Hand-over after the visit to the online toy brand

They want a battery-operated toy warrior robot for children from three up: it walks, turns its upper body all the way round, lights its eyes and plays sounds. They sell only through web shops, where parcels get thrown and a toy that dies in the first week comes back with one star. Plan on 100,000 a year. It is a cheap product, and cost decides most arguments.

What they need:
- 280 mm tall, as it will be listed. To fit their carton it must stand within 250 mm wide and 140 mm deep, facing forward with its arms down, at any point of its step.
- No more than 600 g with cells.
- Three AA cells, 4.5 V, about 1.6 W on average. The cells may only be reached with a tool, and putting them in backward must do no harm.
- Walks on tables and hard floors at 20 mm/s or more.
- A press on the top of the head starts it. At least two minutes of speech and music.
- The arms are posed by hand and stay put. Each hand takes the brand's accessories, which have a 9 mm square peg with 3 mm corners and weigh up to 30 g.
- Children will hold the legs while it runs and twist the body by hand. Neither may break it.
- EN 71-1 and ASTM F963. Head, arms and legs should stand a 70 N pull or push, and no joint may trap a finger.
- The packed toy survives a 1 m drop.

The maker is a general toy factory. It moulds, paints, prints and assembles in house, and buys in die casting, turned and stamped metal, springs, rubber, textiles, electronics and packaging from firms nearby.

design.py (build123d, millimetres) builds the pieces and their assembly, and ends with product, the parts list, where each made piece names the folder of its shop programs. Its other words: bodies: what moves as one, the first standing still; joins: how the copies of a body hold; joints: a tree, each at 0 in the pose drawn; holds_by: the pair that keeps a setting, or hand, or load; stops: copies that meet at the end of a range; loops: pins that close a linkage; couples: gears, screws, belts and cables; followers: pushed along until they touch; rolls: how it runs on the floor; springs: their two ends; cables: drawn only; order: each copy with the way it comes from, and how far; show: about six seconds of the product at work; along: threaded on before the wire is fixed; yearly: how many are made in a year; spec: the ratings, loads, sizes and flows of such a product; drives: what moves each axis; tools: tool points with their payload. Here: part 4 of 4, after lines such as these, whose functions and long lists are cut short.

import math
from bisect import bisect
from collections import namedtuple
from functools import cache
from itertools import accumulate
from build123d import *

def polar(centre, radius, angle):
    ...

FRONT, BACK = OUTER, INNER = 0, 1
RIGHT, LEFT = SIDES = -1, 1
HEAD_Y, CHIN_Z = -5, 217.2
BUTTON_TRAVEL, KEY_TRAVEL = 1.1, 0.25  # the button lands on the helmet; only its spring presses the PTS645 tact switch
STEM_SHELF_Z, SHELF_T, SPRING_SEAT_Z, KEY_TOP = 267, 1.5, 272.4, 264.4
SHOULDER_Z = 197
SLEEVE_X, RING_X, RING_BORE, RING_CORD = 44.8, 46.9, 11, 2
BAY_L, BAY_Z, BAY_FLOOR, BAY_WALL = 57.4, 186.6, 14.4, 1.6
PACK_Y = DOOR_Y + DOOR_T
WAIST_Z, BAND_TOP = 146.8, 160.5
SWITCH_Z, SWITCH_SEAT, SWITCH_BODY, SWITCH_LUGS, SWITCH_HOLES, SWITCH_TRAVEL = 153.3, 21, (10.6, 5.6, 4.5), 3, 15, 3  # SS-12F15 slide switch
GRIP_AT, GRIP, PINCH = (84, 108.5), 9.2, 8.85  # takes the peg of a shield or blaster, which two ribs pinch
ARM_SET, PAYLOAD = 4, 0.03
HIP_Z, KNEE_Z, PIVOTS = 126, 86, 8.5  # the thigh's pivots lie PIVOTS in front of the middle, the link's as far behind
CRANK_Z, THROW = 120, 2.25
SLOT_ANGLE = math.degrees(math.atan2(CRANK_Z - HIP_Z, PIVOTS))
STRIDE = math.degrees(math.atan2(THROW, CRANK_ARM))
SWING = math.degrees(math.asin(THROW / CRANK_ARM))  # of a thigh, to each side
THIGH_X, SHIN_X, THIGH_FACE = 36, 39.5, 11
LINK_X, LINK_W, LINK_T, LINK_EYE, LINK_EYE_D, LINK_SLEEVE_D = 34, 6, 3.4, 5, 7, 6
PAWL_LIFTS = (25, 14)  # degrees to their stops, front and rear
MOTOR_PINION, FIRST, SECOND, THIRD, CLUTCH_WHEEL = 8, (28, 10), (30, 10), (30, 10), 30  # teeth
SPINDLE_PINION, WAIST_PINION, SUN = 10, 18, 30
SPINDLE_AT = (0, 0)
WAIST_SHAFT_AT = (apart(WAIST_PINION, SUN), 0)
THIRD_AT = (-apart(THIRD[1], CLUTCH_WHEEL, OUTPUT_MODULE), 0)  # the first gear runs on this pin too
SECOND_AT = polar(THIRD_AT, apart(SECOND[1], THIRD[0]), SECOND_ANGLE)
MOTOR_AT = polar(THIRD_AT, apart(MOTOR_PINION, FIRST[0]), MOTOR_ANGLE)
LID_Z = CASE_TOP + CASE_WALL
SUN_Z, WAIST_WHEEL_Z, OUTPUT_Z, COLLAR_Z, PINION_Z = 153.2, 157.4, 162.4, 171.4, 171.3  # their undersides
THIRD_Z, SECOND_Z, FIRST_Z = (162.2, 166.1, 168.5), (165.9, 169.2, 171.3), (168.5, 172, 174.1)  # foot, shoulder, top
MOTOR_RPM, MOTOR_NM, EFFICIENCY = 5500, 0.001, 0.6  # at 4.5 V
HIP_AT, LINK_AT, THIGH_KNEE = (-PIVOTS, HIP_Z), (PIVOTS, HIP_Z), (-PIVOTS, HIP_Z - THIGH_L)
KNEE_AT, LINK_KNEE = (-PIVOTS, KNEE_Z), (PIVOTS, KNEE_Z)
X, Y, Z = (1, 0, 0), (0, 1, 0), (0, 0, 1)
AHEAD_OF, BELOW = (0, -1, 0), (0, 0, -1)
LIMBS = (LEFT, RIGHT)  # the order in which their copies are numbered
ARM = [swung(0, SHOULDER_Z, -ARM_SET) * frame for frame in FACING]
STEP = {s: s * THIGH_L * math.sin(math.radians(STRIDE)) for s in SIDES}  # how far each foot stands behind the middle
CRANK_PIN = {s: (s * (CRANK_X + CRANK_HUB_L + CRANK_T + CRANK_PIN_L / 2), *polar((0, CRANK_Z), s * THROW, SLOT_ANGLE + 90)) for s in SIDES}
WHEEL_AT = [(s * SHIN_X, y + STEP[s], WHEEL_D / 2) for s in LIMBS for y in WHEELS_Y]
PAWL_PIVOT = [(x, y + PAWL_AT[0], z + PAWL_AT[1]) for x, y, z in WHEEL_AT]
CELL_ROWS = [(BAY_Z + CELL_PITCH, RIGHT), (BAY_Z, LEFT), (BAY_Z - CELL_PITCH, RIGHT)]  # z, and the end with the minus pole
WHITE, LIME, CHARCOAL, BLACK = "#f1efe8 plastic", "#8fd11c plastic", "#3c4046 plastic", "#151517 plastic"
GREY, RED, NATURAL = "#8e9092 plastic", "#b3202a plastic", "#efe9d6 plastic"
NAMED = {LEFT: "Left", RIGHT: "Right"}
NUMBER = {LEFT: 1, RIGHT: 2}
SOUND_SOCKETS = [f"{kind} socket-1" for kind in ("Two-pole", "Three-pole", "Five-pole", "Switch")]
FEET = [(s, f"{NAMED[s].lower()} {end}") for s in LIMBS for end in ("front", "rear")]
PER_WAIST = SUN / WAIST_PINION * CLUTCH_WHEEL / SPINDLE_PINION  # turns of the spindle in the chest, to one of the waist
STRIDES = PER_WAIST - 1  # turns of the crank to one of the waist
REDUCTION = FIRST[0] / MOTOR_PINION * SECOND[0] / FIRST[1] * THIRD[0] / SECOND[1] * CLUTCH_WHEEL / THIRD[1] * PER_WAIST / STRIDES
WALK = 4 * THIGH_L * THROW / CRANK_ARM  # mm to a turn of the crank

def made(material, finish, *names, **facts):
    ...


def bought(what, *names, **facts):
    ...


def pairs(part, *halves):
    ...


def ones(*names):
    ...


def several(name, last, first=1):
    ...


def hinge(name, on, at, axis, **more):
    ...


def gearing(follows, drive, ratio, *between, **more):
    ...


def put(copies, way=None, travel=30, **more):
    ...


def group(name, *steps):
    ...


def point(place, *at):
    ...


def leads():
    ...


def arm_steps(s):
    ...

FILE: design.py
def leg_steps(s):
    side, n, inward = NAMED[s], NUMBER[s], (-s, 0, 0)
    pair = (2 * n - 1, 2 * n)
    return [group(f"{side} thigh", put(f"{side} thigh outer-1"), put(f"Knee link-{n}", inward), put(f"{side} thigh inner-1", inward), put(f"Thigh screw-{n}", inward)),
            *[group(f"wheel {k}", put(f"Wheel-{k}"), put(f"Tyre-{k}", (-1, 0, 0), 12)) for k in pair],
            group(f"{side} leg", put(f"{side} shin outer-1"), put([f"{pin}-{k}" for pin in ("Knee pin", "Axle", "Pawl pin") for k in pair], inward),
                  *[step for k in pair for step in ([put(f"@wheel {k}", inward), put(f"Pawl-{k}", inward)][::-s])],
                  put(f"Toe cap-{n}", path=[(-s * 14, 0, 0), (0, 0, 15), (-s * 50, 0, 0)]), put(f"@{side} thigh", inward, 50), put(f"{side} shin inner-1", inward, 45),
                  put([f"Toe screw-{n}", *[f"Shin screw-{k}" for k in pair]], inward, 40)),
            put(f"@{side} leg", (s, 0, 0), 40), put(f"Hip washer-{n}", (s, 0, 0), 20), put(f"Hip screw-{n}", (s, 0, 0), 25)]


product = {
    "name": "Kids' Buddy Robot Warrior, battery-operated walking toy",
    "yearly": 100000,
    "pieces": {
        **made("ABS", WHITE, "Helmet front", "Helmet back", "Chest front", "Chest back", "Battery door", "Pelvis front", "Pelvis back", *pairs("cap", "front", "back")),
        **made("ABS", LIME, "Crown button", "Band front", "Band back", "Toe cap"),
        **made("ABS", GREY, "Ear", "Chest studs", "Badge"),
        **made("ABS", BLACK, "Visor", "Gear case", "Gear lid", "Left hip plate", "Right hip plate", *pairs("gauntlet", "front", "back")),
        **made("ABS", CHARCOAL, "Upper arm A", "Upper arm B", *pairs("fist", "front", "back"), *pairs("thigh", "outer", "inner"), *pairs("shin", "outer", "inner")),
        **made("PC", RED, "Eye diffuser"),
        **made("acetal (POM)", BLACK, "Wheel"),
        **made("ABS", CHARCOAL, "Knee link"),
        **made("acetal (POM)", NATURAL, "First gear", "Third gear", "Spindle pinion", "Waist pinion", "Mitre gear", "Crank gear", "Collar", "Crank"),
        **made("PA6", NATURAL, "Motor pinion", "Second gear", "Clutch wheel", "Sun gear", "Pawl"),
        **made("rubber NR", "black rubber", "Tyre"),
        **made("cold-heading steel C10C", "steel", "Spindle", "Waist shaft"),
        **made("bolt steel 23MnB4", "steel", "Hip axle", "Link axle", "Crankshaft"),
        **made("spring steel", "steel", "Leg clutch spring", "Waist clutch spring", "Button spring"),
        **made("spring steel", "nickel", "Cell spring"),
        **made("brass C260", "nickel", "End contact", "Bridge contact", set=True),
        **made("FR4", "green", "Sound board", "Lamp board"),
        **bought("TAPPING 2.6x8", *[f"{at} screw" for at in ("Pelvis", "Chest", "Door", "Helmet", "Speaker", "Thigh", "Shin")]),
        **bought("TAPPING 2.6x12", "Frame screw", "Band screw", "Arm screw", "Toe screw"),
        **bought("TAPPING 2.2x6.5", *[f"{at} screw" for at in ("Lid", "Stud", "Sound board", "Visor", "Diffuser", "Lamp board")]),
        **bought("TAPPING 2.2x5", "Switch screw"),
        **bought("ISO7045 M3x8", "Hip screw"),
        **bought("ISO7089 M3", "Hip washer", "Speaker washer"),
        **bought("nylon retaining washer for a 2.6 screw, 5 x 0.4", "Screw retainer", material="PA6", finish=NATURAL, grams=0.01),
        **bought("ISO2338 2x20", "Gear pin", "Axle", "Pawl pin"),
        **bought("ISO2338 3x30", "Knee pin"),
        **bought("ORING 11x2", "Shoulder ring"),
        **bought("CELL AA", "Cell", grams=23),
        **bought("brushed 130 motor 4.5 V 1.3 W, D-shaft", "Motor", material="steel", finish="zinc steel", grams=16.6),
        **bought("brushed 130 motor 4.5 V 1.3 W, D-shaft", "Rotor", material="steel", finish="steel", grams=0.9),
        **bought("ceramic disc capacitor 100 nF 50 V", "Motor capacitor", finish="#c98a3a plastic", grams=0.2),
        **bought("speaker 28 mm 8 ohm 0.5 W", "Speaker", material="steel", finish="zinc steel", grams=5),
        **bought("slide switch SS-12F15 30 V 0.5 A", "Main switch", material="steel", finish="zinc steel", grams=0.8),
        **bought("slide switch SS-12F15 30 V 0.5 A", "Switch knob", material="PA6", finish=BLACK, grams=0.15),
        **bought("right-angle tact switch 6 x 6, 12 V 50 mA", "Key switch", material="PA6", finish=BLACK, grams=0.4),
        **bought("right-angle tact switch 6 x 6, 12 V 50 mA", "Key plunger", material="PA6", finish=BLACK, grams=0.05),
        **bought("JST B2B-PH socket 2 A", "Two-pole socket", material="PA6", finish=NATURAL, grams=0.15),
        **bought("JST PHR-2 plug 2 A", "Two-pole plug", material="PA6", finish=NATURAL, grams=0.1),
        **bought("JST B3B-PH socket 2 A", "Three-pole socket", material="PA6", finish=NATURAL, grams=0.2),
        **bought("JST PHR-3 plug 2 A", "Three-pole plug", material="PA6", finish=NATURAL, grams=0.15),
        **bought("JST B2B-ZR socket 1 A", "Switch socket", material="PA6", finish=NATURAL, grams=0.08),
        **bought("JST ZHR-2 plug 1 A", "Switch plug", material="PA6", finish=NATURAL, grams=0.05),
        **bought("JST B5B-PH socket 2 A", "Five-pole socket", material="PA6", finish=NATURAL, grams=0.3),
        **bought("JST PHR-5 plug 2 A", "Five-pole plug", material="PA6", finish=NATURAL, grams=0.25)},
    "bodies": {
        "pelvis": ones("Pelvis front", "Pelvis back", "Badge", "Left hip plate", "Right hip plate", "Hip axle", "Link axle", "Sun gear"),
        "chest": [*ones("Gear case", "Gear lid", "Motor", "Motor capacitor", "Band front", "Band back", "Main switch", "Chest front", "Chest back", "Chest studs", "Battery door", "Door screw", "Screw retainer",
                        "Sound board", "Three-pole socket", "Three-pole plug", "Switch socket", "Switch plug",
                        "Helmet front", "Helmet back", "Visor", "Eye diffuser", "Diffuser screw", "Lamp board", "Key switch", "Speaker"),
                  *[copy for name in ("Gear pin", "Switch screw", "Band screw", "Chest screw", "Frame screw", "End contact", "Bridge contact", "Sound board screw", "Five-pole socket", "Five-pole plug",
                                      "Two-pole socket", "Two-pole plug", "Ear", "Lamp board screw", "Speaker washer", "Speaker screw") for copy in several(name, 2)],
                  *[copy for name in ("Lid screw", "Cell spring", "Cell") for copy in several(name, 3)],
                  *[copy for name in ("Stud screw", "Helmet screw", "Visor screw") for copy in several(name, 4)]],
        "crank": ["Crankshaft-1", "Crank gear-1", *several("Crank", 2)],
        # each clutch wheel turns with its shaft by sprung dogs, and slips on it under overload
        "spindle": ones("Spindle", "Spindle pinion", "Clutch wheel", "Leg clutch spring", "Collar", "Mitre gear"),
        "waist shaft": [*ones("Waist shaft", "Waist pinion", "Waist clutch spring"), "Clutch wheel-2", "Collar-2"],
        "third gear": ones("Third gear"), "second gear": ones("Second gear"), "first gear": ones("First gear"), "rotor": ones("Rotor", "Motor pinion"),
        "button": ones("Crown button"), "key": ones("Key plunger"), "switch": ones("Switch knob"),
        **{name: copies for s, side in NAMED.items() for name, copies in {
            f"{side.lower()} arm": [*[f"{side} {part} {half}-1" for part in ("cap", "gauntlet", "fist") for half in ("front", "back")],
                                    *[f"{name}-{NUMBER[s]}" for name in ("Upper arm A", "Upper arm B", "Shoulder ring")], *several("Arm screw", 3 * NUMBER[s], 3 * NUMBER[s] - 2)],
            f"{side.lower()} thigh": [*ones(f"{side} thigh outer", f"{side} thigh inner"), f"Thigh screw-{NUMBER[s]}"],
            f"{side.lower()} link": [f"Knee link-{NUMBER[s]}"],
            f"{side.lower()} shin": [*ones(f"{side} shin outer", f"{side} shin inner"), *[f"{name}-{NUMBER[s]}" for name in ("Toe screw", "Toe cap")],
                                     *[copy for name in ("Knee pin", "Axle", "Pawl pin", "Shin screw") for copy in several(name, 2 * NUMBER[s], 2 * NUMBER[s] - 1)]]}.items()},
        **{f"{foot} wheel": [f"Wheel-{k}", f"Tyre-{k}"] for k, (_, foot) in enumerate(FEET, 1)},
        **{f"{foot} pawl": [f"Pawl-{k}"] for k, (_, foot) in enumerate(FEET, 1)}},
    "joins": [
        ["Badge-1", "Pelvis front-1", "glue"], *[["Crown button-1", half, "snap"] for half in ones("Helmet front", "Helmet back")],
        ["Motor pinion-1", "Rotor-1", "press"],  # a light push fit: the flat drives it, and a ledge of the case keeps it on
        ["Motor-1", "Gear lid-1", "snap"], ["Motor capacitor-1", "Motor-1", "solder"],
        *[[hub, "Spindle-1", "press"] for hub in ones("Spindle pinion", "Collar", "Mitre gear")],
        *[[hub, "Waist shaft-1", "press"] for hub in ("Waist pinion-1", "Collar-2")],
        *[[hub, "Crankshaft-1", "press"] for hub in ("Crank gear-1", *several("Crank", 2))],
        *[[axle, f"{side} hip plate-1", "press"] for axle in ones("Hip axle", "Link axle") for side in NAMED.values()],
        *[[pin, "Gear case-1", "press"] for pin in several("Gear pin", 2)],
        *[[pin, f"{NAMED[s]} shin outer-1", "press"] for s in LIMBS for name in ("Knee pin", "Axle", "Pawl pin") for pin in several(name, 2 * NUMBER[s], 2 * NUMBER[s] - 1)],
        *[[plate, "Chest back-1", "stake"] for name in ("End contact", "Bridge contact") for plate in several(name, 2)],
        *[[f"Tyre-{k}", f"Wheel-{k}", "press"] for k in range(1, 5)],  # stretched over the rim's bead
        *[[spring, plate, "solder"] for spring, plate in zip(several("Cell spring", 3), (*several("Bridge contact", 2), "End contact-1"))],
        *[[part, "Sound board-1", "solder"] for part in SOUND_SOCKETS],
        *[[part, "Lamp board-1", "solder"] for part in ("Two-pole socket-2", "Five-pole socket-2", "Key switch-1")],
        *[[f"{size} plug-{k}", f"{size} socket-{k}", "press"] for size, count in (("Two-pole", 2), ("Three-pole", 1), ("Five-pole", 2), ("Switch", 1)) for k in range(1, count + 1)]],  # plugged, and pulled by hand
    "joints": [
        hinge("crank", "pelvis", (0, 0, CRANK_Z), X),
        hinge("waist", "pelvis", (0, 0, WAIST_Z), Z, moves="chest"),
        hinge("spindle", "pelvis", (*SPINDLE_AT, SUN_Z), Z),
        hinge("waist shaft", "chest", (*WAIST_SHAFT_AT, SUN_Z), Z),
        hinge("third gear", "chest", (*THIRD_AT, THIRD_Z[1]), Z),
        hinge("second gear", "chest", (*SECOND_AT, SECOND_Z[1]), Z),
        hinge("first gear", "chest", (*THIRD_AT, FIRST_Z[1]), Z),
        hinge("rotor", "chest", (*MOTOR_AT, LID_Z), Z),
        *[joint for s, side in ((LEFT, "left"), (RIGHT, "right")) for joint in (
            hinge(f"{side} shoulder", "chest", (s * RING_X, 0, SHOULDER_Z), X, moves=f"{side} arm", holds_by=[f"Shoulder ring-{NUMBER[s]}", "Chest back-1"]),
            hinge(f"{side} hip", "pelvis", (s * THIGH_X, *HIP_AT), X, moves=f"{side} thigh", range=[-SWING - s * STRIDE, SWING - s * STRIDE]),
            hinge(f"{side} link", "pelvis", (s * LINK_X, *LINK_AT), X, range=[-SWING - s * STRIDE, SWING - s * STRIDE]),
            hinge(f"{side} knee", f"{side} thigh", (s * THIGH_X, KNEE_AT[0] + STEP[s], KNEE_Z), X, moves=f"{side} shin", range=[-SWING + s * STRIDE, SWING + s * STRIDE]))],
        *[hinge(f"{foot} wheel", f"{NAMED[s].lower()} shin", at, X) for (s, foot), at in zip(FEET, WHEEL_AT)],
        *[hinge(f"{foot} pawl", f"{NAMED[s].lower()} shin", at, X, range=[-lift, 1]) for (s, foot), at, lift in zip(FEET, PAWL_PIVOT, 2 * PAWL_LIFTS)],
        {"name": "button", "type": "slide", "on": "chest", "moves": "button", "at": (0, HEAD_Y, STEM_SHELF_Z), "axis": Z, "range": [-BUTTON_TRAVEL, 0]},
        {"name": "key", "type": "slide", "on": "chest", "moves": "key", "at": (0, HEAD_Y, KEY_TOP), "axis": Z, "range": [-KEY_TRAVEL, 0]},
        {"name": "switch", "type": "slide", "on": "chest", "moves": "switch", "at": (0, SWITCH_SEAT, SWITCH_Z), "axis": X, "range": [0, SWITCH_TRAVEL], "holds_by": ones("Switch knob", "Main switch")}],
    "stops": [
        *[{"joint": f"{side} front pawl", "at": -PAWL_LIFTS[0], "between": pair} for side, pair in (("left", ["Pawl-1", "Left shin outer-1"]), ("right", ["Pawl-3", "Right shin inner-1"]))],
        *[{"joint": "button", "at": at, "between": ones("Crown button", "Helmet back")} for at in (-BUTTON_TRAVEL, 0)],
        *[{"joint": "key", "at": at, "between": ones("Key plunger", "Key switch")} for at in (-KEY_TRAVEL, 0)],
        *[{"joint": "switch", "at": at, "between": ones("Switch knob", "Main switch")} for at in (0, SWITCH_TRAVEL)]],
    "loops": [loop for s, side in ((LEFT, "left"), (RIGHT, "right")) for loop in (
        {"between": [f"{side} thigh", "crank"], "type": "slot", "at": CRANK_PIN[s], "axis": X, "along": (0, *polar((0, 0), 1, SLOT_ANGLE + s * STRIDE))},
        {"between": [f"{side} link", f"{side} shin"], "at": (s * LINK_X, LINK_KNEE[0] + STEP[s], KNEE_Z), "axis": X})],
    "couples": [
        gearing("spindle", "crank", -1, "Mitre gear-1", "Crank gear-1"),
        gearing("waist shaft", "spindle", -SUN / WAIST_PINION / STRIDES, "Clutch wheel-2", "Spindle pinion-1", planet=True),
        gearing("waist", "waist shaft", WAIST_PINION / SUN, "Sun gear-1", "Waist pinion-1", planet=True),
        gearing("third gear", "spindle", -CLUTCH_WHEEL / THIRD[1] * PER_WAIST / STRIDES, "Third gear-1", "Clutch wheel-1", planet=True),
        gearing("second gear", "third gear", -THIRD[0] / SECOND[1], "Second gear-1", "Third gear-1"),
        gearing("first gear", "second gear", -SECOND[0] / FIRST[1], "First gear-1", "Second gear-1"),
        gearing("rotor", "first gear", -FIRST[0] / MOTOR_PINION, "Motor pinion-1", "First gear-1")],
    "followers": [{"joint": f"{foot} pawl", "between": [f"Pawl-{k}", f"Wheel-{k}"], "toward": 1} for k, (_, foot) in enumerate(FEET, 1)],
    "springs": [{"copy": "Button spring-1", "from": ["key", (0, HEAD_Y, KEY_TOP)], "to": ["button", (0, HEAD_Y, SPRING_SEAT_Z)]}],
    "rolls": {"along": AHEAD_OF, "wheels": [[f"{foot} wheel", f"Tyre-{k}"] for k, (_, foot) in enumerate(FEET, 1)]},  # in use one foot's pawls hold while the other foot rolls
    "drives": [{"joint": "crank", "by": ones("Motor", "Rotor"), "rated": round(MOTOR_NM * REDUCTION * EFFICIENCY, 3), "peak": 0.08, "speed": round(6 * MOTOR_RPM / REDUCTION)}],  # peak: where the waist clutch slips
    "tools": [{"on": f"{side} fist front-1", "at": point(ARM[FRONT], s * GRIP_AT[0], GRIP_AT[1], 0), "payload_kg": PAYLOAD} for s, side in NAMED.items()],
    # One rail: 4.5 V from three AA cells in series, 1 A at the most, through a 1.1 A resettable fuse against shorts and two 4 A MOSFETs back to back on the sound board.
    #   Supply: red and black leads from the end contacts, sound board J1. Q4 blocks cells that are put in backward, and Q5 cuts everything.
    #   Main switch (0.5 mA: it carries only the gates of Q4 and Q5): two orange leads, J4 (the only ZH socket).
    #   Motor (0.15 A walking, 0.3 A at its rated torque, 0.66 A at the start): MOSFET Q1 with flyback diode D1, J2 (the only three-pole socket), red and blue leads.
    #     The controller U1 reads its current across R9, and stops it after half a second over 0.45 A.
    #   Head: J3, five leads through the neck (plus, eyes, speaker, key, ground), lamp board J1.
    #   Speaker (8 ohm, 0.3 A peak): voice chip U2 with 170 s of speech and music, transistor Q2, lamp board J2, two leads.
    #   Eyes (2 x 8 mA): transistor Q3. Crown key: an input of U1.
    "cables": leads(),
    "order": [
        put("Gear case-1"), put("Sun gear-1", Z, 55), put(several("Gear pin", 2), Z),
        group("waist clutch", put("Waist shaft-1"), put("Waist pinion-1", BELOW), put("Clutch wheel-2", Z), put("Waist clutch spring-1", Z), put("Collar-2", Z)),
        group("leg clutch", put("Spindle-1"), put("Spindle pinion-1", Z), put("Clutch wheel-1", Z), put("Leg clutch spring-1", Z), put("Collar-1", Z)),
        put("@waist clutch", Z), put("@leg clutch", Z, 60), put("Mitre gear-1", BELOW), put("Third gear-1", Z), put("Second gear-1", Z), put("First gear-1", Z),
        put("Gear lid-1", Z), put(several("Lid screw", 3), Z, 40),
        group("motor", put(ones("Motor", "Rotor")), put("Motor pinion-1", BELOW), put("Motor capacitor-1", Z)), put("@motor", Z, 40),
        group("crankshaft", put("Crank-2"), put("Crankshaft-1", X)),
        group("crank", put("Right hip plate-1"), put(ones("Hip axle", "Link axle"), X, 60), put("@crankshaft", (-1, 0, 0), 50),
              put("Crank gear-1", X), put("Left hip plate-1", X), put("Crank-1", X)),
        put("@crank", BELOW), put("Pelvis back-1", Y, 40),
        group("pelvis front", put("Pelvis front-1"), put("Badge-1", AHEAD_OF)), put("@pelvis front", AHEAD_OF, 40), put(several("Pelvis screw", 2), Y, 35),
        *leg_steps(LEFT), *leg_steps(RIGHT),
        group("band back", put("Band back-1"), put(ones("Main switch", "Switch knob"), AHEAD_OF), put(several("Switch screw", 2), AHEAD_OF)),
        put("@band back", Y, 40), put("Band front-1", AHEAD_OF, 40), put(several("Band screw", 2), Y, 40),
        group("sound board", put("Sound board-1"), put(SOUND_SOCKETS, AHEAD_OF)),
        *[group(f"contact {k}", put(plate), put(f"Cell spring-{k}", (-end, 0, 0))) for k, plate, (_, end) in zip((1, 2, 3), (*several("Bridge contact", 2), "End contact-1"), CELL_ROWS)],
        group("back", put("Chest back-1"), *[put(f"@contact {k}", Y) for k in (1, 2, 3)], put("End contact-2", Y), put("@sound board", AHEAD_OF), put(several("Sound board screw", 2), AHEAD_OF),
              put("Two-pole plug-1", AHEAD_OF)),
        put("@back", Y, 50), put(ones("Switch plug", "Three-pole plug", "Five-pole plug"), AHEAD_OF),
        *[step for s, side in NAMED.items() for step in (arm_steps(s), put(f"@{side} arm", AHEAD_OF, 90))],
        group("front", put("Chest front-1"), put("Chest studs-1", Y, 40), put(several("Stud screw", 4), Y)),
        put("@front", AHEAD_OF, 50), put([*several("Chest screw", 2), *several("Frame screw", 2)], Y, 40),
        group("lamp board", put("Lamp board-1"), put(["Two-pole socket-2", "Five-pole socket-2"], AHEAD_OF), put(ones("Key switch", "Key plunger"), AHEAD_OF)),
        group("helmet back", put("Helmet back-1"), put("Speaker-1", AHEAD_OF), put(several("Speaker washer", 2), AHEAD_OF), put(several("Speaker screw", 2), AHEAD_OF, 35),
              put("@lamp board", AHEAD_OF), put(several("Lamp board screw", 2), AHEAD_OF), put("Two-pole plug-2", AHEAD_OF)),
        put("@helmet back", Y, 40), put("Five-pole plug-2", AHEAD_OF), put(several("Ear", 2), AHEAD_OF),
        group("visor", put("Visor-1"), put("Eye diffuser-1", Y), put("Diffuser screw-1", Y)),
        group("face", put("Helmet front-1"), put("@visor", Y, 40), put(several("Visor screw", 4), Y)),
        put("@face", AHEAD_OF, 40), put(several("Helmet screw", 4), Y, 40),
        group("button", put("Crown button-1"), put("Button spring-1", BELOW)), put("@button", Z),
        *[put(cell, Y) for cell in several("Cell", 3)], put("Screw retainer-1", Y),
        put("Battery door-1", turn={"at": (-BAY_L / 2 - BAY_WALL - 0.3, PACK_Y, BAY_Z), "axis": Z, "angle": 6}, path=[(2.2, 0.2, 0), (0, 20, 0)]), put("Door screw-1", Y)],
    "show": [
        {"move": {"switch": SWITCH_TRAVEL, "button": -BUTTON_TRAVEL, "key": -KEY_TRAVEL}, "seconds": 0.3},
        {"light": True, "move": {"button": 0, "key": 0, "left shoulder": -75, "right shoulder": -45}, "seconds": 1},
        {"move": {"crank": 360 * STRIDES, "roll": round(WALK * STRIDES)}, "seconds": 5, "steady": True},
        {"move": {"left shoulder": 0, "right shoulder": 0}, "seconds": 0.8}],
    "spec": {"size": [None, None, 280], "volts": 4.5, "watts": 1.6,
             "grams": 535}}
